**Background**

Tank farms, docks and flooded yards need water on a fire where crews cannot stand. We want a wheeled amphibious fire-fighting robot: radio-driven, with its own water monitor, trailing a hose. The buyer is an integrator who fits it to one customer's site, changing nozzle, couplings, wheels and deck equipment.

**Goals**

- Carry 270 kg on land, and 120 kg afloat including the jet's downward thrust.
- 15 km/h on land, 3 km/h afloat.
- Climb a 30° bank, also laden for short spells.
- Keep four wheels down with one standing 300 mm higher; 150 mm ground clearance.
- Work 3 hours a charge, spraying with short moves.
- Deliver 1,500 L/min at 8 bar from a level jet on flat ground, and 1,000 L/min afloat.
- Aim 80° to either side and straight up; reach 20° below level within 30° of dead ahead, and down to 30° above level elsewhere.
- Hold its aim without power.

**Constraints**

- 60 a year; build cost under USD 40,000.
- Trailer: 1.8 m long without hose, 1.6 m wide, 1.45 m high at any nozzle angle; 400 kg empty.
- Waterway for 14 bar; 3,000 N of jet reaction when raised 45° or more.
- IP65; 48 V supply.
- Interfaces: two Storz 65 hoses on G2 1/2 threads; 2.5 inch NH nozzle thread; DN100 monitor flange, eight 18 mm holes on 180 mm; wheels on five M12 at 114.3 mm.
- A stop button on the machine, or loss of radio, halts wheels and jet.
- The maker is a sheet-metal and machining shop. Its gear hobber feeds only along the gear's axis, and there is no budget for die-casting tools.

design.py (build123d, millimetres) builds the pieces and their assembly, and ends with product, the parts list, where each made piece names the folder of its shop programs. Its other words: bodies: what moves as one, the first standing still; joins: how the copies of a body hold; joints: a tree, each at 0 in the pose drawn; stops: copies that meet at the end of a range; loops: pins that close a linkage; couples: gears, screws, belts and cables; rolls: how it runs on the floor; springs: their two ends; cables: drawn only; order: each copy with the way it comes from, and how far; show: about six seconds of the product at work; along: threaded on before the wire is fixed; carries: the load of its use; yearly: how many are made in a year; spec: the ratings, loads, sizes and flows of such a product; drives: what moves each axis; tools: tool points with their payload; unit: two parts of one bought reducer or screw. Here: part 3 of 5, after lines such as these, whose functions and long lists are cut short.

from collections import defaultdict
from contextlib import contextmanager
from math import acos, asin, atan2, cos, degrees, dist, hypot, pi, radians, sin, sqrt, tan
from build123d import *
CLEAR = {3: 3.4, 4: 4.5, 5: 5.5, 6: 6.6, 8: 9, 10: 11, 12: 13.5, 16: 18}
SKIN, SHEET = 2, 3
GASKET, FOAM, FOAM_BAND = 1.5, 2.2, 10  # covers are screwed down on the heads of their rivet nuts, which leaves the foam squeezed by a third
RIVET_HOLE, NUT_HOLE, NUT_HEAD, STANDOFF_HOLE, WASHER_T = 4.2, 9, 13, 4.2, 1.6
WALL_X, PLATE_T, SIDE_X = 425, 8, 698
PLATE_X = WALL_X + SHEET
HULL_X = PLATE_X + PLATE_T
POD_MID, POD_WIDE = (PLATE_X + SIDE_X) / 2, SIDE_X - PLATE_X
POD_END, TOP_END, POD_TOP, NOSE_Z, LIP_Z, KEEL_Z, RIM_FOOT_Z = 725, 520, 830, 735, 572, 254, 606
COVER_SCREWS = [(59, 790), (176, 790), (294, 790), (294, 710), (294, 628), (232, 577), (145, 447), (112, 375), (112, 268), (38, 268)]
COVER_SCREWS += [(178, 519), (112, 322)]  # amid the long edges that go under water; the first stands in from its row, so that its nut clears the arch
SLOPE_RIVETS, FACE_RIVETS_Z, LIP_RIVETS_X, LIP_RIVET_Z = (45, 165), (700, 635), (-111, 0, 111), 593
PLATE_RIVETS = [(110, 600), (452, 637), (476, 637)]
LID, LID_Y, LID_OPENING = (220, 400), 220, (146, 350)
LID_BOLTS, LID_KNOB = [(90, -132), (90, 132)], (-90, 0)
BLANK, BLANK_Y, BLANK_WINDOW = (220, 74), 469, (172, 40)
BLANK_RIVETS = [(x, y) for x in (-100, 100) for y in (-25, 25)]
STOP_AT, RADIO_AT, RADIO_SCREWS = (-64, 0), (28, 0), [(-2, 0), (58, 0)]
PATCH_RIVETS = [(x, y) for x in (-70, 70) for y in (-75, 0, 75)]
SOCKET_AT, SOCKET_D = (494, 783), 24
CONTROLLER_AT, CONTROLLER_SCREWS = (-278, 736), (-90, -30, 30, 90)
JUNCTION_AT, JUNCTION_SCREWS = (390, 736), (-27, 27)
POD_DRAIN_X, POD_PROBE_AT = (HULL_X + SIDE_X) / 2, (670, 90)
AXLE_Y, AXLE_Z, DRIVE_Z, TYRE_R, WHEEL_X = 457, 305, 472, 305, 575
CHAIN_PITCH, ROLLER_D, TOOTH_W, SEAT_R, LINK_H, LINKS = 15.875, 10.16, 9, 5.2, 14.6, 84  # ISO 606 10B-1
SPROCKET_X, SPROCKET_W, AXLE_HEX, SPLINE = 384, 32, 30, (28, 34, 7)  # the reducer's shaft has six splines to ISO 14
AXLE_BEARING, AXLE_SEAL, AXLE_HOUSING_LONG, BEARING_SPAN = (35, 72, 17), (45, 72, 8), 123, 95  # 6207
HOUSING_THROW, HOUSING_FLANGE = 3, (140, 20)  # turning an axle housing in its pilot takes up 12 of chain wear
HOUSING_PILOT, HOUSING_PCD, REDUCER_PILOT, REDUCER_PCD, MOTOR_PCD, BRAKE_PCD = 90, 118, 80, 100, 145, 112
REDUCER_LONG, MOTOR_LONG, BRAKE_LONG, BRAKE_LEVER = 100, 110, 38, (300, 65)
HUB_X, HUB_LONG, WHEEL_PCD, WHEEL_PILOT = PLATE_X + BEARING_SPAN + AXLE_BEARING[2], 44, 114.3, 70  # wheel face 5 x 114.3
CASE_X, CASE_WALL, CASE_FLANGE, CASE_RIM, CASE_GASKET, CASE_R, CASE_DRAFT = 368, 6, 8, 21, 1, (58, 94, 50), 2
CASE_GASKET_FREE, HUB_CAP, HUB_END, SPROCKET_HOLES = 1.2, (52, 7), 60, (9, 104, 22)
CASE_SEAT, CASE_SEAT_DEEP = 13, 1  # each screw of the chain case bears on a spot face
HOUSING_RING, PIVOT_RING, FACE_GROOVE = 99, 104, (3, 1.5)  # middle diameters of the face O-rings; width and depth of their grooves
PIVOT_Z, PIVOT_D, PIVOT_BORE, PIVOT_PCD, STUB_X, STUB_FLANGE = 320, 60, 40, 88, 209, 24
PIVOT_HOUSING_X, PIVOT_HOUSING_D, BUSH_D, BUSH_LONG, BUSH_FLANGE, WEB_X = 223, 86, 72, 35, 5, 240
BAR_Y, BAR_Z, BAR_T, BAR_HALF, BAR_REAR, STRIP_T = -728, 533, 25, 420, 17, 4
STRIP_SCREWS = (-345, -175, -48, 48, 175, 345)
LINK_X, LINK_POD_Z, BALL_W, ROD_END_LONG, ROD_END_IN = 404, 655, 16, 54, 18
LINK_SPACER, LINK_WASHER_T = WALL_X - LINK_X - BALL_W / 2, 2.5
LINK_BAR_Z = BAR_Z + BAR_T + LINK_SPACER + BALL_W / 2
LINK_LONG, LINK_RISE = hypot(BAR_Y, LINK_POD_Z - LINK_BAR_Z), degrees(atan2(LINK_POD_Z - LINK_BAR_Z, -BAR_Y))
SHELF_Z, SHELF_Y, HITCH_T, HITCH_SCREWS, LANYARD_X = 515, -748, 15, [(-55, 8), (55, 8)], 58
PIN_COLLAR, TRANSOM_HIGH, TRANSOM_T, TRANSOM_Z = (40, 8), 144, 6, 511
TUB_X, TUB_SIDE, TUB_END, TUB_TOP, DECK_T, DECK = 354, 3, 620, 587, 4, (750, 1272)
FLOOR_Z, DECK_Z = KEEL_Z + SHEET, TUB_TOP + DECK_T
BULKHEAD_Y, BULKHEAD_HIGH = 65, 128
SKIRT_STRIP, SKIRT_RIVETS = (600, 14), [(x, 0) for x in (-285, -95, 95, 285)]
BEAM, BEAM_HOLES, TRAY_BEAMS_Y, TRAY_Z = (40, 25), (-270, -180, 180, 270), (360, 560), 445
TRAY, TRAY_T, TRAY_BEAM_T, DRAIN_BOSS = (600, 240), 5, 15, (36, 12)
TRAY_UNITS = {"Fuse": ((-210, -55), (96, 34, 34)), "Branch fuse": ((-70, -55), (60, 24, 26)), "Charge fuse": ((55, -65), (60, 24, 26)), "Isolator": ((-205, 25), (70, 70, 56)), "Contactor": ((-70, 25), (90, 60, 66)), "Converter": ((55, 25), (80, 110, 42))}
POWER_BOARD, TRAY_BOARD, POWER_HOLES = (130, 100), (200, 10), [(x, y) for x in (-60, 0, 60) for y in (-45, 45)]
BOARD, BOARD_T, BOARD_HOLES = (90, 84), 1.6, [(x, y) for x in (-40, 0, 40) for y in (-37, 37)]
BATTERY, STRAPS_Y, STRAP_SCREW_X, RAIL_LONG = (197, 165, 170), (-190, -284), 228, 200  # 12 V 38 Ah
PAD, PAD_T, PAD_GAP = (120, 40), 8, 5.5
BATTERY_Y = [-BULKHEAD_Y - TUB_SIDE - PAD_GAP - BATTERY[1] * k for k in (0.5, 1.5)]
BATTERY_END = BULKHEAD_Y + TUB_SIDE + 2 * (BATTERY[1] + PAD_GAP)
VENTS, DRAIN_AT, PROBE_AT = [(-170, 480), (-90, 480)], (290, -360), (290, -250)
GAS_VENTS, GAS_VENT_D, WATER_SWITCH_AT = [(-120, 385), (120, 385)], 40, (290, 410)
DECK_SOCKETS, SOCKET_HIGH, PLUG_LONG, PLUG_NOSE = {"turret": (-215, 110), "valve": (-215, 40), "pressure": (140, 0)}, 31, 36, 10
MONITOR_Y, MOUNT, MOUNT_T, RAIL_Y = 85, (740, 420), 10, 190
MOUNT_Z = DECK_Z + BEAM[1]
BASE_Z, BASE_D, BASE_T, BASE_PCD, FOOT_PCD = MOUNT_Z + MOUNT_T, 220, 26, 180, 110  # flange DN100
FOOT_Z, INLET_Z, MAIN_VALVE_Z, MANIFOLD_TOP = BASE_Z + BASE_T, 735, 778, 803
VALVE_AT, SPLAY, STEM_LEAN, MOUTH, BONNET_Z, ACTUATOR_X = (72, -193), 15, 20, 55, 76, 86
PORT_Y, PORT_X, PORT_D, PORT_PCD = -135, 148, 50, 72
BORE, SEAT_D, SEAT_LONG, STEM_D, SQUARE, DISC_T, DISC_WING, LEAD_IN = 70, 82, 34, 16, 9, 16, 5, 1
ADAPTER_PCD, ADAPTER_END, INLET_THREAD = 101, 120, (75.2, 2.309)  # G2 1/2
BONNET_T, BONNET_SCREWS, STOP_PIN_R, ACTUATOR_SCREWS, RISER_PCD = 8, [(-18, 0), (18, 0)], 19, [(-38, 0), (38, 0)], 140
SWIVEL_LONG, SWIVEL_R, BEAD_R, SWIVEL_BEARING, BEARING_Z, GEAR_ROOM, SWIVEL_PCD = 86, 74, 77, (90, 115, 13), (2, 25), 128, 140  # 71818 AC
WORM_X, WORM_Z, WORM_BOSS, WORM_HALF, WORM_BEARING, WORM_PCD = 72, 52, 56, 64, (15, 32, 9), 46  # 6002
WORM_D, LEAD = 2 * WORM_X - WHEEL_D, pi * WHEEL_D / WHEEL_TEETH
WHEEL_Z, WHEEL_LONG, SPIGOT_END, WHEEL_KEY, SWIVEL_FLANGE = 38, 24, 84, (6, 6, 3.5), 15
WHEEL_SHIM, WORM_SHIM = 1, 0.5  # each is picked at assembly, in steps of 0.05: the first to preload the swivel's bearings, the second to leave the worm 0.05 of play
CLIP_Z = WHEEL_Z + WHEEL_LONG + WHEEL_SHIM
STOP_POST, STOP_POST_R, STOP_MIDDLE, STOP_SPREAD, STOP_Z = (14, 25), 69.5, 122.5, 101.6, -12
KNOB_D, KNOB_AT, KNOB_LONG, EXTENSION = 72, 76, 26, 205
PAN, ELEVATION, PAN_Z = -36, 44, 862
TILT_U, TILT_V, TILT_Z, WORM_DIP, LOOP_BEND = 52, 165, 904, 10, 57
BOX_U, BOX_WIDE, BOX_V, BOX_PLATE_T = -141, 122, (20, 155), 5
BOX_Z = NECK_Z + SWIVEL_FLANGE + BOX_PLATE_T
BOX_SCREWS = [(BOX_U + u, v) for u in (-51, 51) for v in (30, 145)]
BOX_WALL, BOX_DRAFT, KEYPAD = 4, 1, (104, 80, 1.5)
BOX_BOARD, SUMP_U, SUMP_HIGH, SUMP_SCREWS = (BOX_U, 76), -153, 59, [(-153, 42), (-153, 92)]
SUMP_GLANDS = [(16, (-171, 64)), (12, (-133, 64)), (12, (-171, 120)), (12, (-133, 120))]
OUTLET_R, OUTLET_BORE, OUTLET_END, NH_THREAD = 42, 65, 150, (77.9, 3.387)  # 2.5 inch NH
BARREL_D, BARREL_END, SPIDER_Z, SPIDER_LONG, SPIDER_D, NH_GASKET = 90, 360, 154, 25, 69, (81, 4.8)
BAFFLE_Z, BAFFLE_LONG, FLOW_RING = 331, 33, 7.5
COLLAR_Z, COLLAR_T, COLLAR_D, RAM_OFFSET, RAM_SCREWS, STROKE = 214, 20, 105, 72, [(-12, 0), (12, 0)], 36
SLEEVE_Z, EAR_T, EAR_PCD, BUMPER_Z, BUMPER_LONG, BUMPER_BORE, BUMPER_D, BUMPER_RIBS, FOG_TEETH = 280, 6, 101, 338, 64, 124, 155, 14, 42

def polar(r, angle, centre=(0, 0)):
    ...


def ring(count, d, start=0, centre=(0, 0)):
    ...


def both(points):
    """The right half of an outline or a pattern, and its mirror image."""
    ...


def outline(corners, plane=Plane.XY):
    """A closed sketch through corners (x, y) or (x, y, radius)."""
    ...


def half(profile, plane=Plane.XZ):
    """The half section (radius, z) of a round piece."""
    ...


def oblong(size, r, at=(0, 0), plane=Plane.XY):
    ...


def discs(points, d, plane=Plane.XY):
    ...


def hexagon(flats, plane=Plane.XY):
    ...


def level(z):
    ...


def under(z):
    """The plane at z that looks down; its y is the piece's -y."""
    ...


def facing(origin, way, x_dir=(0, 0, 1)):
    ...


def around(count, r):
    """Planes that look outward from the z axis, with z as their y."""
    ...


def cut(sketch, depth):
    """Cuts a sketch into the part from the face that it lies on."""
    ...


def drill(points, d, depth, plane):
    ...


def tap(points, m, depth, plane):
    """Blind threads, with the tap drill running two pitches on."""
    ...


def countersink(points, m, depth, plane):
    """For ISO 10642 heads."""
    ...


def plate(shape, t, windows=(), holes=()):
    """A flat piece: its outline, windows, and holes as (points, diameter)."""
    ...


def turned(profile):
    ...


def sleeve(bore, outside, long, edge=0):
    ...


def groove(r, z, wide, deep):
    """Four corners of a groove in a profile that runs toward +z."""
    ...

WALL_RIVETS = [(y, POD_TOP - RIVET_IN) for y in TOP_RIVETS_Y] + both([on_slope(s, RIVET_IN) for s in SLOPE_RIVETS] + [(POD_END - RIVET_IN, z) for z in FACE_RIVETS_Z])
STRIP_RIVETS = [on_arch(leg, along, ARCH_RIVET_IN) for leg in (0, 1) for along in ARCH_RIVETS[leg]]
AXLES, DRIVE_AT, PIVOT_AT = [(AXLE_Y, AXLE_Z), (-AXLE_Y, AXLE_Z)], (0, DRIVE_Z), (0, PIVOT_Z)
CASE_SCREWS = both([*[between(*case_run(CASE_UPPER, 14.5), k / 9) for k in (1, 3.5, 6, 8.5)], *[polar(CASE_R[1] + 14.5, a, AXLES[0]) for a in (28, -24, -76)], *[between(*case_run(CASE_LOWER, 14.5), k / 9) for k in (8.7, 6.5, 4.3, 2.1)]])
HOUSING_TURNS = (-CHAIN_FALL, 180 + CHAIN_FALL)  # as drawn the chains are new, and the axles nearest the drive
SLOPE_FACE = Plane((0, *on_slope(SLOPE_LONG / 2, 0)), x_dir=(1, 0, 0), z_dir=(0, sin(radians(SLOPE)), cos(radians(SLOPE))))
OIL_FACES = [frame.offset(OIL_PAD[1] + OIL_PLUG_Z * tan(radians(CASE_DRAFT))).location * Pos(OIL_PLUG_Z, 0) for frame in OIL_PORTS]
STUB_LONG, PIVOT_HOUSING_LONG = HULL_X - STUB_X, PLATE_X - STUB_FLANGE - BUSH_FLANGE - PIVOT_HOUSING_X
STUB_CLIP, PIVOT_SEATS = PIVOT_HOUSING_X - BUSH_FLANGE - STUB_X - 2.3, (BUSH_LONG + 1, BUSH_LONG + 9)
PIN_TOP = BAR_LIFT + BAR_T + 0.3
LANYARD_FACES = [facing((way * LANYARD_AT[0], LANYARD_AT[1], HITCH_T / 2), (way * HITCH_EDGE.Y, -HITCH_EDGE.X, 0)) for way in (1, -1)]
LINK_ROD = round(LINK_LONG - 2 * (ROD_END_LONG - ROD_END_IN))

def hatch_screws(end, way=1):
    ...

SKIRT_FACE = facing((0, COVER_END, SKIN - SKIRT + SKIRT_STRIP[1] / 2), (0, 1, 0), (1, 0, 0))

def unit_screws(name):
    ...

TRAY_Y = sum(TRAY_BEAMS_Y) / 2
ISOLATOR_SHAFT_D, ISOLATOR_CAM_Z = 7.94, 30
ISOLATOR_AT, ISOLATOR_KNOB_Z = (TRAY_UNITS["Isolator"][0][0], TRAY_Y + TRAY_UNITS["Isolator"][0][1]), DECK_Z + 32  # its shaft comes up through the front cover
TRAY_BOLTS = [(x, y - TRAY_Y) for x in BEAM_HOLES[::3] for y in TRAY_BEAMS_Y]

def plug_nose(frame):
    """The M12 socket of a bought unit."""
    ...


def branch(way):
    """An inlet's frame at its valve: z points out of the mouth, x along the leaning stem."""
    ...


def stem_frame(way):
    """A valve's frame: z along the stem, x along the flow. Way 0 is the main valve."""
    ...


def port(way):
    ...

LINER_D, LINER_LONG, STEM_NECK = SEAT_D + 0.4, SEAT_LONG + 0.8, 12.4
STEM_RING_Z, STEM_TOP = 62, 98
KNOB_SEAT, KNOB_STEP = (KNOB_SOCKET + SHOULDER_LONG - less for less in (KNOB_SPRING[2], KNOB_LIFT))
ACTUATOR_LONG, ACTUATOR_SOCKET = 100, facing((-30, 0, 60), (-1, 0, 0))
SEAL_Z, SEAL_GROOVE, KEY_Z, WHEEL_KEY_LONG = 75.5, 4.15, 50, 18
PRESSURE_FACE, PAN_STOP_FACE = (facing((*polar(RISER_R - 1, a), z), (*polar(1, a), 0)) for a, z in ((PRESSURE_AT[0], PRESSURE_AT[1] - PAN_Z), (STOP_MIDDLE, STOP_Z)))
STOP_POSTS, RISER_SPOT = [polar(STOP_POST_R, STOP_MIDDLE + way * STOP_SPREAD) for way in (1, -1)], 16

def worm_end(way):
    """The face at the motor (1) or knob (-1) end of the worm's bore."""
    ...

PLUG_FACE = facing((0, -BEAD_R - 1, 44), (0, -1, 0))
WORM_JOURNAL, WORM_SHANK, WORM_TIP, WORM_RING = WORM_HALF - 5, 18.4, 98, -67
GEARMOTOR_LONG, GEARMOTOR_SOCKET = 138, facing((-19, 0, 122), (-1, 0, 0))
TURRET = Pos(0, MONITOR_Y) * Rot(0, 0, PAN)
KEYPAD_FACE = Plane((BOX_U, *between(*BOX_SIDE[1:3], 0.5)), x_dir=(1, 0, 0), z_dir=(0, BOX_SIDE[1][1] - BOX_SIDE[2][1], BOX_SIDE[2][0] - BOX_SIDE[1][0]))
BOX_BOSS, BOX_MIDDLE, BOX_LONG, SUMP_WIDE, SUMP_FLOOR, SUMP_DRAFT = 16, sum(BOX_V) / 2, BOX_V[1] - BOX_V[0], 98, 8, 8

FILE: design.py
def make_keypad():
    with BuildPart() as part:
        extrude(oblong(KEYPAD[:2], 6), KEYPAD[2])
        extrude(discs([(-36, 28), (36, 28), (-36, 10), (36, 10), (0, 2), (-20, -13), (20, -13), (0, -27)], 13, level(KEYPAD[2])), 0.8)
    return part.part


def sump_plan(inside=0, deep=0):
    less = 2 * (inside + deep * tan(radians(SUMP_DRAFT)))
    return oblong((SUMP_WIDE - less, BOX_LONG - less), 7 - 0.8 * inside, (SUMP_U, BOX_MIDDLE), level(-deep))


def sump_rib():
    """It runs from the rear wall to the second screw."""
    return oblong((12, 2 * (SUMP_SCREWS[1][1] + 6 - BOX_V[0])), 5.5, (SUMP_U, BOX_V[0]))


def sump_body():
    with BuildPart() as part:
        loft([sump_plan(0, deep) for deep in (0, SUMP_HIGH)], ruled=True)
        fillet(part.edges().group_by(Axis.Z)[0], 5)
    return part.part


def sump_room():
    with BuildPart() as part:
        loft([sump_plan(BOX_WALL + 0.5, deep) for deep in (0, SUMP_HIGH - SUMP_FLOOR)], ruled=True)
        fillet(part.edges().group_by(Axis.Z)[0], 2.5)
        extrude(sump_rib(), -SUMP_HIGH, mode=Mode.SUBTRACT)
    return part.part


def make_gland_cover():
    """It hangs under the box plate, and its faced floor is tapped for the four cable glands."""
    with BuildPart() as part:
        add(sump_body())
        add(sump_room(), mode=Mode.SUBTRACT)
        drill(SUMP_SCREWS, CLEAR[4], SUMP_HIGH, Plane.XY)
        for m, at in SUMP_GLANDS:
            drill([at], m, SUMP_FLOOR, level(SUMP_FLOOR - SUMP_HIGH))
    return part.part


def make_cover_gasket():
    return plate(sump_plan(), CASE_GASKET_FREE, [sump_plan(BOX_WALL + 0.5) - sump_rib()], [(SUMP_SCREWS, CLEAR[4])])


# ---------------------------------------------------------------- nozzle
BARREL_SEAL_Z = 330


def make_nozzle_barrel():
    """The hose gasket lies in a recess behind the thread, and seals on the barrel's own shoulder."""
    r, t, seat, recess = BARREL_D / 2 - 0.05, NH_THREAD[0] / 2, SPIDER_Z + SPIDER_LONG, NH_GASKET[0] / 2 + 0.05
    return turned([(t, 125), (t + 1, 124), (47, 124), (48, 125), (48, COLLAR_Z), (r, COLLAR_Z), *groove(r, BARREL_SEAL_Z - SEAL_GROOVE / 2, SEAL_GROOVE, 2.7), (r, BARREL_END - 2), (r - 1, BARREL_END), (43, BARREL_END), (33, BARREL_END - 10), (33, seat), (SPIDER_D / 2 + 0.05, seat), (SPIDER_D / 2 + 0.05, SPIDER_Z), (recess, SPIDER_Z), (recess, 147), (t, 147)])


def spider_windows(plane):
    with BuildSketch(plane) as sketch:
        Circle(32.5)
        Circle(10, mode=Mode.SUBTRACT)
        for turn in (0, 90):
            Rectangle(80, 3, rotation=turn, mode=Mode.SUBTRACT)
        fillet(sketch.vertices(), 3.2)
    return sketch.sketch


def make_spider():
    """Four vanes straighten the stream and carry the baffle's stem."""
    with BuildPart() as part:
        r = SPIDER_D / 2
        revolve(half([(0, 0), (r - 0.5, 0), (r, 0.5), (r, SPIDER_LONG - 0.5), (r - 0.5, SPIDER_LONG), (0, SPIDER_LONG)]), Axis.Z)
        cut(spider_windows(level(SPIDER_LONG)), SPIDER_LONG)
        drill([(0, 0)], 10, SPIDER_LONG, level(SPIDER_LONG))
    return part.part


def make_baffle_stem():
    long = BAFFLE_Z - SPIDER_Z - SPIDER_LONG
    with BuildPart() as part:
        revolve(half([(0, -20), (4, -20), (5, -19), (5, -3.2), (3.9, -3.2), (3.9, 0), (8, 0), (8, long), (0, long)]), Axis.Z)
        tap([(0, 0)], 8, 17, level(long))
    return part.part


def make_baffle():
    """Its cone and the barrel's flare leave a ring gap of 3.9, which is 7.7 cm2: 31 L/s at 8 bar, with 1240 N of reaction."""
    a = CLEAR[8] / 2
    return turned([(a, 0), (8.5, 0), (38, 29.5), (38, BAFFLE_LONG - 1), (37, BAFFLE_LONG), (a, BAFFLE_LONG)])


def make_flow_ring():
    """It is carried on top of the baffle. Put under it, it opens the gap to 17 cm2 for 75 L/s, which the robot bears only on land, at 45 degrees and above."""
    return sleeve(CLEAR[8], 17, FLOW_RING)


def lugged_ring(outside, lug):
    """A ring with a lug for the sleeve's ram on -y."""
    with BuildSketch() as sketch:
        Circle(outside / 2)
        with Locations((0, -RAM_OFFSET / 2 - lug / 4)):
            RectangleRounded(lug, RAM_OFFSET + lug / 2, lug / 2 - 0.5)
        fillet([v for v in sketch.vertices() if abs(hypot(v.X, v.Y) - outside / 2) < 0.01 and v.Y < -1], 8)
    return sketch.sketch


COLLAR_SETS = [facing((*polar(COLLAR_D / 2, a), COLLAR_T / 2), (*polar(1, a), 0)) for a in (0, 180)]


def make_ram_collar():
    with BuildPart() as part:
        extrude(lugged_ring(COLLAR_D, 40), COLLAR_T)
        top = level(COLLAR_T)
        drill([(0, 0)], BARREL_D, COLLAR_T, top)
        drill([(0, -RAM_OFFSET)], 13, COLLAR_T, top)
        for d, deep in ((CLEAR[4], COLLAR_T), (8, 10)):
            drill([(x, y - RAM_OFFSET) for x, y in RAM_SCREWS], d, deep, top)
        for plane in COLLAR_SETS:
            drill([(0, 0)], 6, 9, plane)
    return part.part


def make_sleeve_ear():
    with BuildPart() as part:
        extrude(lugged_ring(111, 22), EAR_T)
        drill([(0, 0)], BARREL_D + 1, EAR_T, level(EAR_T))
        drill([(0, -RAM_OFFSET)], CLEAR[6], EAR_T, level(EAR_T))
        countersink(ring(4, EAR_PCD, 45), 3, EAR_T, under(0))
    return part.part


def make_sleeve():
    """Forward it gathers a jet, 42 beyond the barrel; drawn back it lets the baffle's cone spread to fog. A barb keeps the bumper on."""
    a, seat, r = BARREL_D / 2 + 0.05, BUMPER_Z - SLEEVE_Z, BUMPER_BORE / 2
    end = seat + BUMPER_LONG
    with BuildPart() as part:
        revolve(half([(a, 3), (a + 1.2, 0), (55.5, 0), (55.5, 8), (66, 40, 20), (66, seat), (r, seat), (r, end - 12), (r + 1, end - 12), (r + 1, end - 9), (r - 1, end), (57, end), (a, end - 7)]), Axis.Z)
        tap(ring(4, EAR_PCD, 45), 3, 8, under(0))
    return part.part


BUMPER_BAND, BUMPER_FREE = 44, BUMPER_BORE - 3


def make_bumper():
    """Ribs run back from the front band, and a crown of teeth breaks up the fog."""
    a, r, long = BUMPER_FREE / 2, BUMPER_D / 2, BUMPER_LONG
    rib = [(-11, -1), (11, -1), (11.5, 31), (8, 34), (8.5, 37), (12, 40), (12.2, BUMPER_BAND + 1), (-12, BUMPER_BAND + 1)]
    tooth = [(-3.6, long - 1), (3.6, long - 1), (1.2, long + 6), (-1.2, long + 6)]
    with BuildPart() as part:
        extrude([outline(rib, plane).face() for plane in around(BUMPER_RIBS, 64)], 15)
        revolve(half([(66, 0), (r - 1.5, 0, 4), (r, BUMPER_BAND), (66, BUMPER_BAND)]), Axis.Z, mode=Mode.INTERSECT)
        revolve(half([(a, 0), (69, 0), (70, BUMPER_BAND), (r, BUMPER_BAND), (r - 1, long - 8), (r - 5, long), (a, long)]), Axis.Z)
        extrude([outline(tooth, plane).face() for plane in around(FOG_TEETH, a + 2.7)], 7)
    return part.part


RAM_LONG = 96
RAM_SOCKET = facing((18, 0, 20 - RAM_LONG), (1, 0, 0))


def make_ram():
    with BuildPart() as part:
        revolve(half([(0, -RAM_LONG), (18, -RAM_LONG, 3), (18, 0), (6.1, 0), (6.1, -66), (0, -66)]), Axis.Z)
        drill(RAM_SCREWS, 4, 12, Plane.XY)
        plug_nose(RAM_SOCKET)
    return part.part


RAM_ROD = SLEEVE_Z - EAR_T - COLLAR_Z


def make_ram_rod():
    with BuildPart() as part:
        extrude(discs([(0, 0)], 12, level(RAM_ROD)), -RAM_ROD - 28)
        drill([(0, 0)], 6, 14, level(RAM_ROD))
    return part.part


# ---------------------------------------------------------------- standard parts
HEAD = {3: 5.5, 4: 7, 5: 8.5, 6: 10, 8: 13, 10: 16}
FLATS = {6: 10, 8: 13, 10: 16, 12: 18, 16: 24, 22: 27, 24: 29, 40: 46}


def socket_screw(m, long, head, top):
    with BuildPart() as part:
        revolve(half([(0, -long), (m / 2 - 0.5, -long), (m / 2, 0.5 - long), *head, (0, top)]), Axis.Z)
        cut(hexagon(0.62 * m, level(top)), 0.4 * m)
    return part.part


def make_cap_screw(m, long):
    return socket_screw(m, long, [(m / 2, 0), (HEAD[m] / 2, 0), (HEAD[m] / 2, 0.9 * m), (HEAD[m] / 2 - 0.1 * m, m)], m)


def make_button_screw(m, long):
    r = {5: 4.75, 6: 5.25}[m]
    return socket_screw(m, long, [(m / 2, 0), (r, 0), (r, 0.08 * m), (0.7 * r, 0.42 * m), (0.4 * m, 0.55 * m)], 0.55 * m)


def make_sunk_screw(m, long):
    return socket_screw(m, long, [(m / 2, -0.62 * m), (1.12 * m, 0)], 0)


def make_set_screw(m, long):
    return socket_screw(m, long, [(m / 2, 0)], 0)


def make_hex_bolt(m, long):
    with BuildPart() as part:
        extrude(hexagon(FLATS[m]), {6: 4, 8: 5.3, 10: 6.4, 12: 7.5, 16: 10}[m])
        extrude(discs([(0, 0)], m), -long)
    return part.part


def make_nut(m, high):
    return plate(hexagon(FLATS[m]), high, holes=[([(0, 0)], m)])


def make_rivet(d, grip):
    r, high = 0.875 * d, 0.6 * d
    return turned([(0, -grip - high), (0.6 * r, -grip - 0.75 * high), (r, -grip), (d / 2, -grip), (d / 2, 0), (r, 0), (0.6 * r, 0.75 * high), (0, high)])


def make_rivet_nut():
    """M6 with a closed end and a flat head, drawn before it is set"""
    return turned([(0, -19), (NUT_HOLE / 2, -19), (NUT_HOLE / 2, 0), (NUT_HEAD / 2, 0), (NUT_HEAD / 2, GASKET), (3.5, GASKET), (3.5, -5), (3, -5), (3, -17), (0, -17)])


def make_dowel(d, long):
    return turned([(0, 0), (d / 2 - 0.4, 0), (d / 2, 0.4), (d / 2, long - 0.4), (d / 2 - 0.4, long), (0, long)])


def make_gland(m):
    with BuildPart() as part:
        revolve(half([(0, -8), (m / 2, -8), (m / 2, 5.5), (m / 2 + 2.4, 5.5), (m / 2 + 2.4, 0.75 * m + 9), (m / 2, 0.75 * m + 13), (0, 0.75 * m + 13)]), Axis.Z)
        extrude(hexagon(m + 3), 3.5)
        drill([(0, 0)], m / 2, 40, level(30))
    return part.part


def make_key(key, long):
    """It lies in a shaft along z, with its underside on x = 0."""
    with BuildPart() as part:
        extrude(oblong((long - 0.1, key[0]), key[0] / 2, plane=facing((0, 0, 0), (1, 0, 0))), key[1])
    return part.part


def make_inner_ring(size):
    return sleeve(size[0], size[0] + 0.32 * (size[1] - size[0]), size[2])


def make_outer_ring(size):
    with BuildPart() as part:
        a, b, w = (size[0] + 0.32 * (size[1] - size[0])) / 2 + 0.05, size[1] / 2, size[2]
        lip = b - 0.24 * (b - size[0] / 2)
        revolve(half([(a, 0.4), (lip, 0.4), (lip, 0), (b, 0), (b, w), (lip, w), (lip, w - 0.4), (a, w - 0.4)]), Axis.Z)
    return part.part


def make_lip_seal(bore, outside, wide):
    a, b = bore / 2, outside / 2
    return turned([(a - 0.2, 1.5), (a + 1.5, 0.5), (a + 2.5, wide - 2), (b - 2, wide - 2), (b - 2, 0), (b + 0.1, 0), (b + 0.1, wide), (a + 1, wide)])


def make_o_ring(bore, cord):
    with BuildPart() as part:
        Torus((bore + cord) / 2, cord / 2)
    return part.part


def make_circlip(root, outside, t):
    with BuildPart() as part:
        add(sleeve(root, outside, t))
        cut(oblong((outside / 2, 6), 0, (-outside / 2, 0), level(t)), t)
    return part.part


# ---------------------------------------------------------------- places, in the order of assembly
# Screws go in with a sealing thread locker, and the fenders' rivets and laps, the rivet nuts and the sheet-mounted fittings are set wet in sealant; neither is drawn
places, bodies, joins, stages = defaultdict(list), defaultdict(list), [], [[]]
UP, DOWN, OVER, ACROSS = (0, 0, 1), (0, 0, -1), Rot(180, 0, 0), facing((0, 0, 0), (1, 0, 0)).location


def aim(frame, way):
    return [round(v, 6) + 0 for v in Plane(frame).from_local_coords(way) - frame.position]


def place(piece, body, spot):
    places[piece].append(spot.location if isinstance(spot, Plane) else spot)
    bodies[body].append(f"{piece}-{len(places[piece])}")
    return bodies[body][-1]


def put(piece, body, spots, way=UP, travel=60, path=None, **more):
    """Copies of one piece; way and path are given in each copy's own frame."""
    steps, names = {}, []
    for spot in spots if isinstance(spots, list) else [spots]:
        names.append(place(piece, body, spot))
        frame = places[piece][-1]
        move = {} if "in_place" in more else {"path": [aim(frame, leg) for leg in path]} if path else {"from": aim(frame, way), "travel": travel}
        steps.setdefault(str(move), {"put": [], **move, **more})["put"].append(names[-1])
    stages[-1] += steps.values()
    return names if isinstance(spots, list) else names[0]


def put_unit(frame, parts, way=UP, travel=60):
    """The parts (piece, body) or (piece, body, offset) of one bought unit go in together."""
    names = [place(piece, body, frame * offset[0] if offset else frame) for piece, body, *offset in parts]
    stages[-1].append({"put": names, "from": aim(frame, way), "travel": travel})
    return names


@contextmanager
def group(name, frame=Pos(), way=UP, travel=100, path=None):
    stages.append([])
    yield
    steps = stages.pop()
    stages[-1] += [{"group": name, "steps": steps}, {"put": ["@" + name], **({"path": [aim(frame, leg) for leg in path]} if path else {"from": aim(frame, way), "travel": travel})}]


def join(kind, names, *others):
    joins.extend([name, other, kind] for name in ([names] if isinstance(names, str) else names) for other in others)


def spots(frame, points, z=0, turn=Pos()):
    frame = frame.location if isinstance(frame, Plane) else frame
    return [frame * Pos(x, y, z) * turn for x, y in points]


def bearing(size, frame, turning, still, way):
    return put_unit(frame, [(f"Bearing {size} inner ring", turning), (f"Bearing {size} outer ring", still)], way, 130)


def end_screw(frame, body):
    put("End washer", body, frame)
    put("Sunk screw M10x25", body, frame * Pos(0, 0, 7))


def rivet_nuts(frames, body, sheet):
    join("crimp", put("Rivet nut", body, frames, travel=30), sheet)


def stick(piece, body, frame, on, way=UP, travel=60):
    """A self-adhesive or bonded piece."""
    join("glue", put(piece, body, frame, way, travel), on)


def side(x, at=(0, 0), turn=0):
    """A frame in the right pod whose z points outboard, and whose x and y are the side outlines' y and z."""
    return Plane.YZ.offset(x).location * Pos(*at) * Rot(0, 0, turn)


named = {}


def fit_tub():
    with group("tub weldment"):
        bottom = put("Tub bottom", "tub", Pos())
        sides = [put("Tub side", "tub", Rot(0, 0, a) * side(TUB_X)) for a in (0, 180)]
        bulkheads = put("Bulkhead", "tub", [Pos(0, y, FLOOR_Z) * Rot(90, 0, 0) for y in (-BULKHEAD_Y, BULKHEAD_Y + TUB_SIDE, -BATTERY_END)], (0, 1, 0), 350)
        join("weld", sides + bulkheads, bottom)
        join("weld", bulkheads, *sides)
        for a, wall in zip((0, 180), sides):
            web = put("Pivot web", "tub", Rot(0, 0, a) * side(WEB_X, (0, FLOOR_Z)), (0, 1, 0), 350)
            join("weld", web, bottom, *bulkheads[:2])
            join("weld", put("Pivot housing", "tub", Rot(0, 0, a) * side(PIVOT_HOUSING_X, PIVOT_AT), travel=200), web, wall)
        join("weld", put("Battery rail", "tub", [Pos(way * STRAP_SCREW_X, sum(STRAPS_Y) / 2, FLOOR_Z) * Rot(0, 0, 90) for way in (1, -1)], travel=350), bottom)
        join("weld", put("Drain boss", "tub", Pos(*DRAIN_AT, FLOOR_Z), travel=350), bottom)
        join("weld", put("Transom", "tub", Plane.XZ.offset(TUB_END - SHEET - TRANSOM_T), DOWN), bottom, *sides)
        join("weld", put("Tray beam", "tub", spots(Pos(), [(0, y) for y in TRAY_BEAMS_Y], TRAY_Z - TRAY_BEAM_T), travel=200), *sides)
        beams = put("Cross beam", "tub", spots(Pos(), [(0, MONITOR_Y + way * RAIL_Y) for way in (1, -1)], TUB_TOP - BEAM[1]))
        join("weld", beams, *sides)
        join("weld", put("Shelf", "tub", Pos(0, BAR_Y, SHELF_Z), (0, -1, 0)), bottom)
        deck = put("Deck", "tub", Pos(0, 0, TUB_TOP))
        join("weld", deck, bottom, *sides, *beams)
    rivet_nuts(spots(Pos(), hatch_screws("front") + hatch_screws("rear", -1), DECK_Z), "tub", deck)
    for k, a in enumerate((0, 180), 1):
        housing = Rot(0, 0, a) * side(PIVOT_HOUSING_X, PIVOT_AT)
        join("press", put("Pivot seal", "tub", housing * Pos(0, 0, PIVOT_HOUSING_LONG - PIVOT_SEATS[1])), f"Pivot housing-{k}")
        outer = put("Pivot bush", "tub", housing * Pos(0, 0, PIVOT_HOUSING_LONG))
        inner = put("Pivot bush", "tub", housing * OVER, path=[(0, 0, 50), (0, -150, 0), (500 * k - 750, 0, 0), (0, -200, 0)])
        join("press", [outer, inner], f"Pivot housing-{k}")
    rear = Plane.XZ.offset(TUB_END)
    put("Vent", "tub", spots(rear, VENTS))
    put("Thin nut M16x1.5", "tub", spots(rear, VENTS, -SHEET, OVER), path=[(0, 0, 70), (0, -160, 0)])
    put("Drain plug", "tub", Pos(*DRAIN_AT, KEEL_Z) * OVER, travel=30)
    join("glue", put("Leak probe", "tub", Pos(*PROBE_AT, FLOOR_Z), travel=400), bottom)
    put("Water switch", "tub", Pos(*WATER_SWITCH_AT, KEEL_Z) * OVER, travel=40)
    put("Thin nut M16x1.5", "tub", Pos(*WATER_SWITCH_AT, FLOOR_Z), travel=400)
    stick("Buffer", "tub", [Pos(0, -TUB_END, BAR_Z + BAR_T) * OVER, Pos(0, -TUB_END, BAR_Z) * Rot(0, 0, 180)], bottom, (0, 1, 0), 140)
    put("Deck socket", "tub", spots(Pos(), DECK_SOCKETS.values(), DECK_Z))
    pivot = Pos(0, BAR_Y, SHELF_Z + PLATE_T)
    with group("hitch", way=DOWN, travel=60):
        hitch = Pos(0, BAR_Y, SHELF_Z - HITCH_T)
        put("Hitch", "tub", hitch)
        put("Button screw M6x10", "tub", [hitch * face.location for face in LANYARD_FACES], travel=20)
    put("Sunk screw M8x20", "tub", spots(pivot, HITCH_SCREWS))
    put("Bar pin", "tub", pivot)
    put("Lock nut M16", "tub", hitch * OVER)
    with group("bar"):
        bar = put("Differential bar", "bar", Pos(0, BAR_Y, BAR_Z))
        join("press", put("Bar bush", "bar", pivot, DOWN), bar)
        face = Plane.XZ.offset(BAR_REAR - BAR_Y).location * Pos(0, BAR_Z + BAR_T / 2)
        put("Rubbing strip", "bar", face)
        put("Washer M6", "bar", spots(face, [(x, 0) for x in STRIP_SCREWS], STRIP_T))
        put("Button screw M6x14", "bar", spots(face, [(x, 0) for x in STRIP_SCREWS], STRIP_T + WASHER_T))
    end_screw(pivot * Pos(0, 0, PIN_TOP), "tub")
    put("Link spacer", "bar", spots(Pos(0, BAR_Y), both([(LINK_X, 0)]), BAR_Z + BAR_T))


def fit_axle(pod, name, at, turn, wheel):
    body, axle = f"{name} pod", pod * side(SPROCKET_X, at, 90)
    housing, hub, outboard = pod * side(PLATE_X, at, turn), pod * side(HUB_X, at, 90), at[0] > 0
    with group(f"{wheel} axle", axle, travel=300):
        shaft = put("Axle", wheel, axle)
        outer = bearing("6207", housing * Pos(0, 0, BEARING_SPAN), wheel, body, UP)
        seat = put("Axle housing", body, housing, DOWN, 200)
        inner = bearing("6207", housing, wheel, body, DOWN)
        join("press", [inner[0], outer[0]], shaft)
        join("press", [inner[1], outer[1], put("Axle seal", body, housing * Pos(0, 0, AXLE_HOUSING_LONG - AXLE_SEAL[2]))], seat)
        put("O-ring 97x2", body, housing * Pos(HOUSING_THROW, 0, PLATE_T + FACE_GROOVE[1] / 2), DOWN, 80)
    put("Cap screw M8x30", body, spots(housing, ring(6, HOUSING_PCD, 0, (HOUSING_THROW, 0)), PLATE_T + HOUSING_FLANGE[1]))
    flange = put("Wheel hub", wheel, hub)
    end_screw(hub * Pos(0, 0, HUB_LONG), wheel)
    join("press", put("Hub cap", wheel, hub * Pos(0, 0, HUB_END - HUB_CAP[1])), flange)
    put("Axle spacer", wheel, axle * Pos(0, 0, SPROCKET_W), DOWN)
    named[wheel] = put("Axle sprocket", wheel, axle * Pos(0, 0, SPROCKET_W) * OVER if outboard else axle, UP if outboard else DOWN)
    end_screw(axle * OVER, wheel)


def fit_drive(pod, name):
    body, rotor, output = f"{name} pod", f"{name} rotor", f"{name} sprocket"
    reducer = pod * side(HULL_X, DRIVE_AT)
    motor = reducer * Pos(0, 0, REDUCER_LONG)
    brake = motor * Pos(0, 0, MOTOR_LONG)
    with group(f"{name} drive unit", reducer, travel=340):
        put_unit(reducer, [("Reducer case", body), ("Reducer output", output, Rot(0, 0, 90)), ("Reducer input", rotor)])
        put_unit(motor, [("Motor stator", body), ("Motor rotor", rotor)])
        put("Cap screw M8x30", body, spots(motor, ring(4, MOTOR_PCD, 45), -14, OVER))
        put_unit(brake, [("Brake", body), ("Brake disc", rotor)])
        put("Cap screw M6x50", body, spots(brake, ring(3, BRAKE_PCD, 90), BRAKE_LONG))
        put("Encoder", body, brake * Pos(0, 0, BRAKE_LONG))
        put("Cap screw M4x12", body, spots(brake, ring(2, 42), BRAKE_LONG + 5))
    put("Sunk screw M8x20", body, spots(reducer, ring(4, REDUCER_PCD, 45), -PLATE_T, OVER))
    sprocket = pod * side(SPROCKET_X, DRIVE_AT, 90)
    put("Drive sprocket", output, sprocket, DOWN)
    end_screw(sprocket * OVER, output)


def fit_fender(pod, name):
    body = f"{name} pod"
    with group(f"{name} inner wall", pod, (-1, 0, 0), 260):
        wall = pod * side(WALL_X)
        put("Inner wall", body, wall)
        for piece, at, screws in (("Motor controller", CONTROLLER_AT, CONTROLLER_SCREWS), ("Junction box", JUNCTION_AT, JUNCTION_SCREWS)):
            put(piece, body, wall * Pos(*at, SHEET))
            put("Button screw M5x12", body, spots(wall * Pos(*at), [(y, 0) for y in screws], 0, OVER))
    put("Rivet 5x11", body, spots(wall, both(PLATE_RIVETS), 0, OVER))
    put("Charge socket", body, pod * side(SIDE_X + SHEET, SOCKET_AT))
    put("Socket nut", body, pod * side(SIDE_X, SOCKET_AT) * OVER)
    top, ends = pod * Pos(POD_MID, 0, POD_TOP), [pod * Pos(POD_MID, 0) * Rot(0, 0, a) for a in (0, 180)]
    with group(f"{name} top", top, travel=280):
        with group(f"{name} roof weldment"):
            panel = put("Top panel", body, ends[0])
            join("weld", put("Roof rim", body, [end * side(POD_WIDE / 2 - SKIN) for end in ends]), panel)
        for end in ends:
            stick("Slope plate", body, end * SLOPE_FACE.location, panel)
            put("Rivet 4x4", body, spots(end * SLOPE_FACE.location, PATCH_RIVETS, SKIN))
        rivet_nuts([at for way in (1, -1) for at in spots(top * Pos(0, way * LID_Y), [*LID_BOLTS, LID_KNOB])], body, panel)
        for way in (1, -1):
            blank, switches = top * Pos(0, way * BLANK_Y), (name, way) == ("right", 1)
            stick("Switch plate" if switches else "Blank plate", body, blank, panel)
            put("Rivet 4x4", body, spots(blank, BLANK_RIVETS, SKIN))
            if switches:
                put_unit(blank * Pos(*STOP_AT, SKIN), [("Stop button", body), ("Stop button cap", body)])
                put("Button nut", body, blank * Pos(*STOP_AT) * OVER)
                put("Radio receiver", body, blank * Pos(*RADIO_AT, SKIN))
                put("Cap screw M4x12", body, spots(blank, RADIO_SCREWS, 0, OVER))
    for end in ends:
        put("Rivet 4x5", body, spots(end * facing((0, POD_END, 0), (0, 1, 0)).location, [(LIP_RIVET_Z, x) for x in LIP_RIVETS_X]))
    put("Rivet 4x5", body, spots(wall, WALL_RIVETS, 0, OVER) + spots(pod * side(SIDE_X + SHEET), WALL_RIVETS))
    for way in (1, -1):
        lid = top * Pos(0, way * LID_Y)
        stick("Lid gasket", body, lid, panel)
        with group(f"{name} lid {way}"):
            stick("Lid stiffener", body, lid * Pos(0, 0, GASKET), put("Lid", body, lid * Pos(0, 0, GASKET)), DOWN)
        put("Hex bolt M6x16", body, spots(lid, LID_BOLTS, GASKET + SKIN))
        put("Lid knob", body, lid * Pos(*LID_KNOB, GASKET + SKIN))


def fit_pod(name, way):
    """Way is 1 on the right and -1 on the left."""
    pod, body, link = Rot(0, 0, 90 - 90 * way), f"{name} pod", f"{name} link"
    wheels = [f"{name} front wheel", f"{name} rear wheel"][::way]
    with group(body, pod, (1, 0, 0), 260):
        with group(f"{name} hull weldment"):
            backbone = put("Drive plate", body, pod * side(PLATE_X))
            doubler = put("Doubler", body, pod * side(HULL_X))
            arches = [put("Arch", body, pod * side(HULL_X), travel=60), put("Arch", body, pod * side(SIDE_X) * Rot(0, 180, 0), DOWN, 300)]
            wall = put("Outer wall", body, pod * side(SIDE_X))
            join("weld", doubler, backbone)
            join("weld", arches, backbone, doubler, wall)
            join("weld", *arches)
            drain = pod * Pos(POD_DRAIN_X, 0, KEEL_Z - DRAIN_BOSS[1])
            join("weld", put("Drain boss", body, drain, DOWN), *arches)
        put("Drain plug", body, drain * OVER, travel=30)
        stick("Leak probe", body, pod * Pos(*POD_PROBE_AT, FLOOR_Z), arches[0], travel=40)
        put("Arch strip", body, pod * side(SIDE_X - SKIN), DOWN, 30)
        put("Arch strip", body, pod * side(SIDE_X) * Rot(0, 180, 0), travel=30)
        put("Rivet 4x5", body, spots(pod * side(SIDE_X + SHEET), both(STRIP_RIVETS)))
        rivet_nuts(spots(pod * side(SIDE_X + SHEET), both(COVER_SCREWS)), body, wall)
        with group(f"{name} stub", pod, (-1, 0, 0), 60):
            stub = put("Pivot stub", body, pod * side(STUB_X, PIVOT_AT))
            join("press", put("Cable seal", body, pod * side(STUB_X + 3, PIVOT_AT), DOWN), stub)
            put("O-ring 102x2", body, pod * side(PLATE_X - FACE_GROOVE[1] / 2, PIVOT_AT))
        put("Cap screw M10x30", body, spots(pod * side(HULL_X + PLATE_T, PIVOT_AT), ring(6, PIVOT_PCD)))
        for at, turn, wheel in zip(AXLES, HOUSING_TURNS, wheels):
            fit_axle(pod, name, at, turn, wheel)
        fit_drive(pod, name)
        for wheel, x, a in zip(wheels, (SPROCKET_W - TOOTH_W / 2, TOOTH_W / 2), (0, 180)):
            named[wheel + " chain"] = put("Chain", body, pod * side(SPROCKET_X + x) * Rot(0, a, 0), in_place="opened")
        case = pod * side(PLATE_X - CASE_GASKET)
        put("Case gasket", body, case, DOWN, 240)
        put("Chain case", body, case, DOWN, 240)
        put("Cap screw M6x16", body, spots(case, CASE_SCREWS, CASE_SEAT_DEEP - CASE_FLANGE, OVER))
        put("Oil plug", body, [case * face for face in OIL_FACES], travel=20)
        fit_fender(pod, name)
        stud = pod * side(WALL_X, (0, LINK_POD_Z)) * OVER
        put("Link spacer", body, stud)
        rod = Pos(way * LINK_X, BAR_Y / 2, (LINK_BAR_Z + LINK_POD_Z) / 2) * Rot(LINK_RISE - 90, 0, 0)
        with group(link, stud):
            put("Link rod", link, rod)
            for end, held_by, flat in ((1, body, Rot(0, 90, 0)), (-1, "bar", Rot(0, -90, 0) * Rot(90, 0, 0))):
                eye = rod * Pos(0, 0, end * LINK_LONG / 2) * flat
                with group(f"{link} end {end}", eye, (-1, 0, 0), 40):
                    put_unit(eye, [("Rod end", link), ("Rod end ball", held_by, eye.inverse() * Pos(eye.position) if end < 0 else Pos())])
                    put("Thin nut M12", link, eye * ACROSS * Pos(0, 0, (LINK_LONG - LINK_ROD) / 2) * OVER, DOWN, 40)
        put("Hex bolt M12x60", body, stud * Pos(0, 0, LINK_SPACER + BALL_W), travel=70)
        put("Washer M12", body, pod * side(HULL_X, (0, LINK_POD_Z)), travel=30)
        put("Lock nut M12", body, pod * side(HULL_X + LINK_WASHER_T, (0, LINK_POD_Z)), travel=30)
        stick("Side gasket", body, pod * side(SIDE_X + SHEET), wall)
        put("Side cover", body, pod * side(SIDE_X + SHEET + GASKET))
        put("Button screw M6x20", body, spots(pod * side(SIDE_X + SHEET + GASKET + SHEET), both(COVER_SCREWS)))
        for at, wheel in zip(AXLES, wheels):
            hub = pod * side(WHEEL_X, at, 90)
            named[wheel + " tyre"] = put_unit(hub, [("Rim", wheel), ("Tyre", wheel, Rot(90 - 90 * way, 0, 0))], travel=280)[1]
            put("Hex bolt M12x20", wheel, spots(hub, ring(5, WHEEL_PCD), 4))
    put("Circlip 60", body, pod * side(STUB_X + STUB_CLIP + 0.1, PIVOT_AT), DOWN, 20)
    put("Hex bolt M12x50", "bar", Pos(way * LINK_X, BAR_Y, LINK_BAR_Z + BALL_W / 2), travel=70)


def fit_board(piece, holes, frame, body, sheet):
    """On self-clinching standoffs; frame lies on the sheet's underside."""
    join("press", put("Standoff M3x12", body, spots(frame, holes), DOWN, 30), sheet)
    put(piece, body, frame * Pos(0, 0, 12))
    put("Cap screw M3x6", body, spots(frame, holes, 12 + BOARD_T))


def fit_plug(name, body, socket):
    """Keeps the plug's frame, for its cable."""
    put("Cable plug", body, socket, travel=20)
    named[name + " plug"] = socket


BATTERIES = [Pos(way * BATTERY[0] / 2, y, FLOOR_Z) * Rot(0, 0, a) for y, a in zip(BATTERY_Y, (0, 180)) for way in (1, -1)]

TRAY_TOP = Pos(0, TRAY_Y, TRAY_Z + TRAY_T)


def fit_electrics():
    middles, waist = (BATTERY[0] / 2, -BATTERY[0] / 2), FLOOR_Z + 100
    for y, way, wall in ((-BULKHEAD_Y - TUB_SIDE, -1, "Bulkhead-1"), (-BATTERY_END, 1, "Bulkhead-3")):
        stick("Battery pad", "tub", [facing((x, y, waist), (0, way, 0), (1, 0, 0)) for x in middles], wall)
    for k, battery in enumerate(BATTERIES):
        put("Battery", "tub", battery, travel=400, path=[(0, 0, 1), (0, -130, 0), (0, 0, 400)] if k < 2 else None)
    for y in STRAPS_Y:
        strap = Pos(0, y, FLOOR_Z + BEAM[1])
        with group(f"strap {y}", travel=400):
            pads = [facing((x, y, FLOOR_Z + BATTERY[2] + PAD_GAP), DOWN, (1, 0, 0)) for x in middles] + [facing((way * (BATTERY[0] + PAD_GAP), y, waist), (-way, 0, 0)) for way in (1, -1)]
            stick("Battery pad", "tub", pads, put("Battery strap", "tub", strap), travel=20)
        put("Cap screw M8x20", "tub", spots(strap, both([(STRAP_SCREW_X, 0)]), SHEET), travel=340)
    with group("tray", travel=200):
        tray = put("Tray", "tub", Pos(0, TRAY_Y, TRAY_Z))
        fit_board("Power board", POWER_HOLES, TRAY_TOP * Pos(*TRAY_BOARD, -TRAY_T), "tub", tray)
        for name, (at, _) in TRAY_UNITS.items():
            put_unit(TRAY_TOP * Pos(*at), [(name, "tub")] + [("Isolator shaft", "isolator")] * (name == "Isolator"))
            put("Button screw M5x10", "tub", spots(TRAY_TOP, unit_screws(name), 4))
    put("Cap screw M10x20", "tub", spots(TRAY_TOP, TRAY_BOLTS))
    for end, a in (("front", 0), ("rear", 180)):
        hatch = Rot(0, 0, a) * Pos(0, 0, DECK_Z)
        stick(f"{end.title()} gasket", "tub", hatch, "Deck-1")
        with group(f"{end} cover"):
            put(f"{end.title()} cover", "tub", hatch * Pos(0, 0, GASKET))
            skirt = hatch * Pos(0, 0, GASKET) * SKIRT_FACE.location
            put("Skirt strip", "tub", skirt * Pos(0, 0, -2 * SKIN), DOWN, 30)
            put("Rivet 4x4", "tub", spots(skirt, SKIRT_RIVETS))
            put("Gas vent", "tub", spots(hatch, GAS_VENTS, GASKET + SKIN))
            put("Gas vent nut", "tub", spots(hatch, GAS_VENTS, GASKET, OVER))
            if end == "front":
                put("Gland M16", "tub", Pos(*ISOLATOR_AT, DECK_Z + GASKET + SKIN))
                put("Thin nut M16x1.5", "tub", Pos(*ISOLATOR_AT, DECK_Z + GASKET) * OVER)
        put("Button screw M6x16", "tub", spots(hatch, hatch_screws(end), GASKET + SKIN))
    knob = Pos(*ISOLATOR_AT, ISOLATOR_KNOB_Z)
    put("Isolator knob", "isolator", knob)
    put("Set screw M5x6", "isolator", knob * Pos(ISOLATOR_SHAFT_D / 2 + 6, 0, 7) * ACROSS, travel=20)


MONITOR = Pos(0, MONITOR_Y)
RISER = MONITOR * Pos(0, 0, PAN_Z)


def fit_posts(frames, body):
    posts = put("Stop post", body, frames, travel=20)
    put("Cap screw M6x30", body, [frame * Pos(0, 0, STOP_POST[1] - 6.5) for frame in frames], travel=40)
    return posts


def fit_valve(way, body, opening):
    """The disc is set in its liner on the bench, and both go in as one. Returns the valve's frame, and the one that turns with the disc."""
    still = MONITOR * stem_frame(way).location
    turning = still * Rot(0, 0, opening)
    with group(body + " cartridge", still * ACROSS, travel=110):
        put("Valve liner", "tub", still * ACROSS * Pos(0, 0, -LINER_LONG / 2))
        put("Valve disc", body, turning * ACROSS, (0, sin(radians(opening)), cos(radians(opening))))
    with group(body + " stem", turning, travel=150):
        put("Valve stem", body, turning)
        put("O-ring 13x2", body, turning * Pos(0, 0, STEM_RING_Z))
    return still, turning


def fit_manifold():
    put("Monitor plate", "tub", MONITOR * Pos(0, 0, MOUNT_Z))
    put("Base flange", "tub", MONITOR * Pos(0, 0, BASE_Z))
    put("Hex bolt M16x55", "tub", spots(MONITOR, ring(8, BASE_PCD, 22.5), MOUNT_Z, OVER), travel=70)
    put("Nut M16", "tub", spots(MONITOR, ring(8, BASE_PCD, 22.5), FOOT_Z))
    put("Manifold", "tub", MONITOR)
    put("Cap screw M10x40", "tub", spots(MONITOR, ring(6, FOOT_PCD), BASE_Z, OVER))
    for name, way, opening in (("left", -1, 0), ("right", 1, 90)):
        still, turning = fit_valve(way, f"{name} valve", opening)
        bonnet = put("Bonnet", "tub", still * Pos(0, 0, BONNET_Z))
        put("Sunk screw M5x16", "tub", spots(still, BONNET_SCREWS, BONNET_Z + BONNET_T))
        join("press", put("Stop pin", "tub", still * Pos(0, STOP_PIN_R, BONNET_Z)), bonnet)
        knob = turning * Pos(0, 0, BONNET_Z + BONNET_T + 0.5)
        put("Valve knob", f"{name} knob", knob)
        put("Knob spring", f"{name} valve", knob * Pos(0, 0, KNOB_SEAT))
        put("Shoulder screw", f"{name} valve", turning * Pos(0, 0, STEM_TOP))
        mouth, cap = MONITOR * branch(way).offset(MOUTH).location, MONITOR * port(way).location
        with group(f"{name} inlet", mouth):
            adapter = put("Inlet adapter", "tub", mouth)
            put("O-ring 79x2", "tub", mouth * Pos(0, 0, 0.3 - (MOUTH - SEAT_LONG / 2) / 2), DOWN)
            join("press", put("Coupling gasket", "tub", mouth * Pos(0, 0, ADAPTER_END - MOUTH - 27)), adapter)
        put("Cap screw M6x25", "tub", spots(mouth, ring(4, ADAPTER_PCD, 45), 14))
        with group(f"{name} port", cap):
            put("Port cap", "tub", cap)
            put("O-ring 47x2", "tub", cap * Pos(0, 0, -5.7), DOWN)
            put("Bonded seal", "tub", cap * Pos(0, 0, 15))
            put("Hex bolt M8x12", "tub", cap * Pos(0, 0, 16))
        put("Button screw M5x16", "tub", spots(cap, ring(4, PORT_PCD, 45), 10))
    still, _ = fit_valve(0, "main valve", 90)
    pad = still * Pos(0, 0, ACTUATOR_X)
    case, _ = put_unit(pad, [("Valve actuator", "tub"), ("Valve actuator output", "main valve")])
    put("Cap screw M6x16", "tub", spots(pad, [(y, x) for x, y in ACTUATOR_SCREWS], 8), travel=20)
    stick("Knob cap", "tub", pad * Pos(0, 0, ACTUATOR_LONG - 2), case)
    fit_plug("actuator", "tub", pad * ACTUATOR_SOCKET.location)
    with group("riser"):
        put("Riser", "tub", RISER)
        put("Pressure sensor", "tub", RISER * PRESSURE_FACE.location, travel=20)
        named["riser post"] = fit_posts([RISER * PAN_STOP_FACE.location], "tub")[0]
        put("O-ring 79x2", "tub", MONITOR * Pos(0, 0, MANIFOLD_TOP - 3.7), DOWN)
    put("Cap screw M8x25", "tub", spots(MONITOR, ring(6, RISER_PCD, 30), MANIFOLD_TOP + 12))


def fit_knob(frame, body):
    knob = put("Override knob", body, frame)
    put("Set screw M5x10", body, frame * facing((-14, 0, 6), (-1, 0, 0)).location, travel=20)
    stick("Knob cap", body, frame * Pos(0, 0, KNOB_LONG - 2), knob)


def knob_frame(swivel, y):
    return swivel * facing((-WORM_X, -y, WORM_Z), (0, -1, 0), (1, 0, 0)).location


def fit_swivel(name, swivel, hub, spigot_copy, inner, motor_turn=0):
    """The housing stands on swivel and belongs to the turret; the spigot stands on hub and belongs to inner."""
    worm, shaft = f"{name} worm", swivel * facing((-WORM_X, 0, WORM_Z), (0, 1, 0), (1, 0, 0)).location
    with group(f"{name} housing", swivel):  # it takes its first bearing on the bench, and goes on the spigot by a sleeve on that bearing's inner ring
        housing = put(f"{name.title()} housing", "turret", swivel)
        first = bearing("71818", hub * Pos(0, 0, BEARING_Z[0]), inner, "turret", DOWN)
        named[f"{name} posts"] = fit_posts(spots(swivel, STOP_POSTS, 0, OVER), "turret")
    second = bearing("71818", hub * Pos(0, 0, BEARING_Z[1]), inner, "turret", UP)
    join("press", [first[0], second[0]], spigot_copy)
    join("press", [first[1], second[1]], housing)
    put("Key 6x6x18", inner, hub * Pos(SWIVEL_BEARING[0] / 2 - WHEEL_KEY[2], 0, KEY_Z), path=[(6, 0, 0), (0, 0, 60)])
    put("Worm wheel", inner, hub * Pos(0, 0, WHEEL_Z))
    put("Wheel shim", inner, hub * Pos(0, 0, CLIP_Z - WHEEL_SHIM))
    put("Circlip 90", inner, hub * Pos(0, 0, CLIP_Z))
    put("O-ring 84x3.5", inner, hub * Pos(0, 0, SEAL_Z))
    thread = put("Worm", worm, shaft, DOWN, 150, lead=round(LEAD, 4), at=list(shaft.position))
    for frame in (shaft, shaft * OVER):
        rings = bearing("6002", frame * Pos(0, 0, WORM_JOURNAL - WORM_BEARING[2]), worm, "turret", UP)
        join("press", rings[0], thread)
    put("O-ring 9.5x1.5", worm, shaft * Pos(0, 0, WORM_RING), DOWN)
    cap, motor = swivel * worm_end(-1).offset(WORM_SHIM).location, swivel * worm_end(1).location * Rot(0, 0, motor_turn)
    put("Worm shim", "turret", cap * Pos(0, 0, -WORM_SHIM))
    put("Worm cap", "turret", cap)
    put_unit(motor, [("Gearmotor", "turret"), ("Gearmotor shaft", worm, Rot(0, 0, -motor_turn))], travel=30)
    put("Cap screw M4x14", "turret", spots(cap, ring(3, WORM_PCD), 6) + spots(motor, ring(3, WORM_PCD), 6), travel=20)
    put("Button screw M6x10", "turret", swivel * PLUG_FACE.location, travel=20)
    fit_plug(name, "turret", motor * GEARMOTOR_SOCKET.location)


PAN_SWIVEL = TURRET * Pos(0, 0, PAN_Z)
OUTLET = TURRET * Pos(0, TILT_V, TILT_Z) * Rot(ELEVATION - 90, 0, 0)
NOZZLE = OUTLET * Rot(0, 0, 180)
BOX_FLOOR = TURRET * Pos(0, 0, BOX_Z - BOX_PLATE_T)
BOX_RIM, SUMP_RIM = (BOX_FLOOR * Pos(0, 0, z) for z in (BOX_PLATE_T + CASE_GASKET, -CASE_GASKET))
KEYPAD_SEAT = BOX_RIM * KEYPAD_FACE.offset(-KEYPAD[2]).location


def fit_nozzle():
    with group("nozzle", NOZZLE):
        put("Nozzle barrel", "outlet", NOZZLE)
        with group("spider", NOZZLE, DOWN, 220):
            put("Spider", "outlet", NOZZLE * Pos(0, 0, SPIDER_Z))
            put("Baffle stem", "outlet", NOZZLE * Pos(0, 0, SPIDER_Z + SPIDER_LONG))
        put("Nozzle gasket", "outlet", NOZZLE * Pos(0, 0, OUTLET_END - 0.4), DOWN)
        put("Baffle", "outlet", NOZZLE * Pos(0, 0, BAFFLE_Z))
        put("Flow ring", "outlet", NOZZLE * Pos(0, 0, BAFFLE_Z + BAFFLE_LONG))
        put("Cap screw M8x55", "outlet", NOZZLE * Pos(0, 0, BAFFLE_Z + BAFFLE_LONG + FLOW_RING))
        collar = NOZZLE * Pos(0, 0, COLLAR_Z)
        put("Ram collar", "outlet", collar, travel=160)
        put("Set screw M6x6", "outlet", [collar * plane.offset(6 - (COLLAR_D - BARREL_D) / 2 - 0.05).location for plane in COLLAR_SETS], travel=20)
        put_unit(collar * Pos(0, -RAM_OFFSET), [("Sleeve ram", "outlet"), ("Sleeve ram rod", "sleeve")], DOWN)
        put("Cap screw M4x20", "outlet", spots(collar * Pos(0, -RAM_OFFSET), RAM_SCREWS, COLLAR_T - 10))
        fit_plug("sleeve", "outlet", collar * Pos(0, -RAM_OFFSET) * RAM_SOCKET.location)
        put("O-ring 84x3.5", "outlet", NOZZLE * Pos(0, 0, BARREL_SEAL_Z))
        rear = NOZZLE * Pos(0, 0, SLEEVE_Z)
        with group("sleeve", NOZZLE, travel=120):
            shell = put("Sleeve", "sleeve", rear)
            put("Sleeve ear", "sleeve", rear * Pos(0, 0, -EAR_T), DOWN)
            put("Sunk screw M3x12", "sleeve", spots(rear, ring(4, EAR_PCD, 45), -EAR_T, OVER))
        put("Hex bolt M6x16", "sleeve", rear * Pos(0, -RAM_OFFSET), travel=20)
        bumper = put("Bumper", "sleeve", NOZZLE * Pos(0, 0, BUMPER_Z), travel=80)
        join("press", bumper, shell)


def fit_control_box():
    with group("control box", TURRET, path=[(0, 0, 24), (-200, 0, 0)]):
        sheet = put("Box plate", "turret", BOX_FLOOR)
        fit_board("Control board", BOARD_HOLES, BOX_FLOOR * Pos(*BOX_BOARD), "turret", sheet)
        put("Box gasket", "turret", BOX_FLOOR * Pos(0, 0, BOX_PLATE_T))
        with group("box lid"):
            stick("Keypad", "turret", KEYPAD_SEAT, put("Control box", "turret", BOX_RIM))
        put("Cap screw M4x14", "turret", spots(BOX_FLOOR, BOX_SCREWS, 0, OVER))
        put("Cover gasket", "turret", SUMP_RIM, DOWN)
        with group("gland cover", way=DOWN):
            put("Gland cover", "turret", SUMP_RIM)
            for m, at in SUMP_GLANDS:
                put(f"Gland M{m}", "turret", SUMP_RIM * Pos(*at, -SUMP_HIGH) * OVER)
        put("Cap screw M4x65", "turret", spots(SUMP_RIM, SUMP_SCREWS, -SUMP_HIGH, OVER), travel=80)
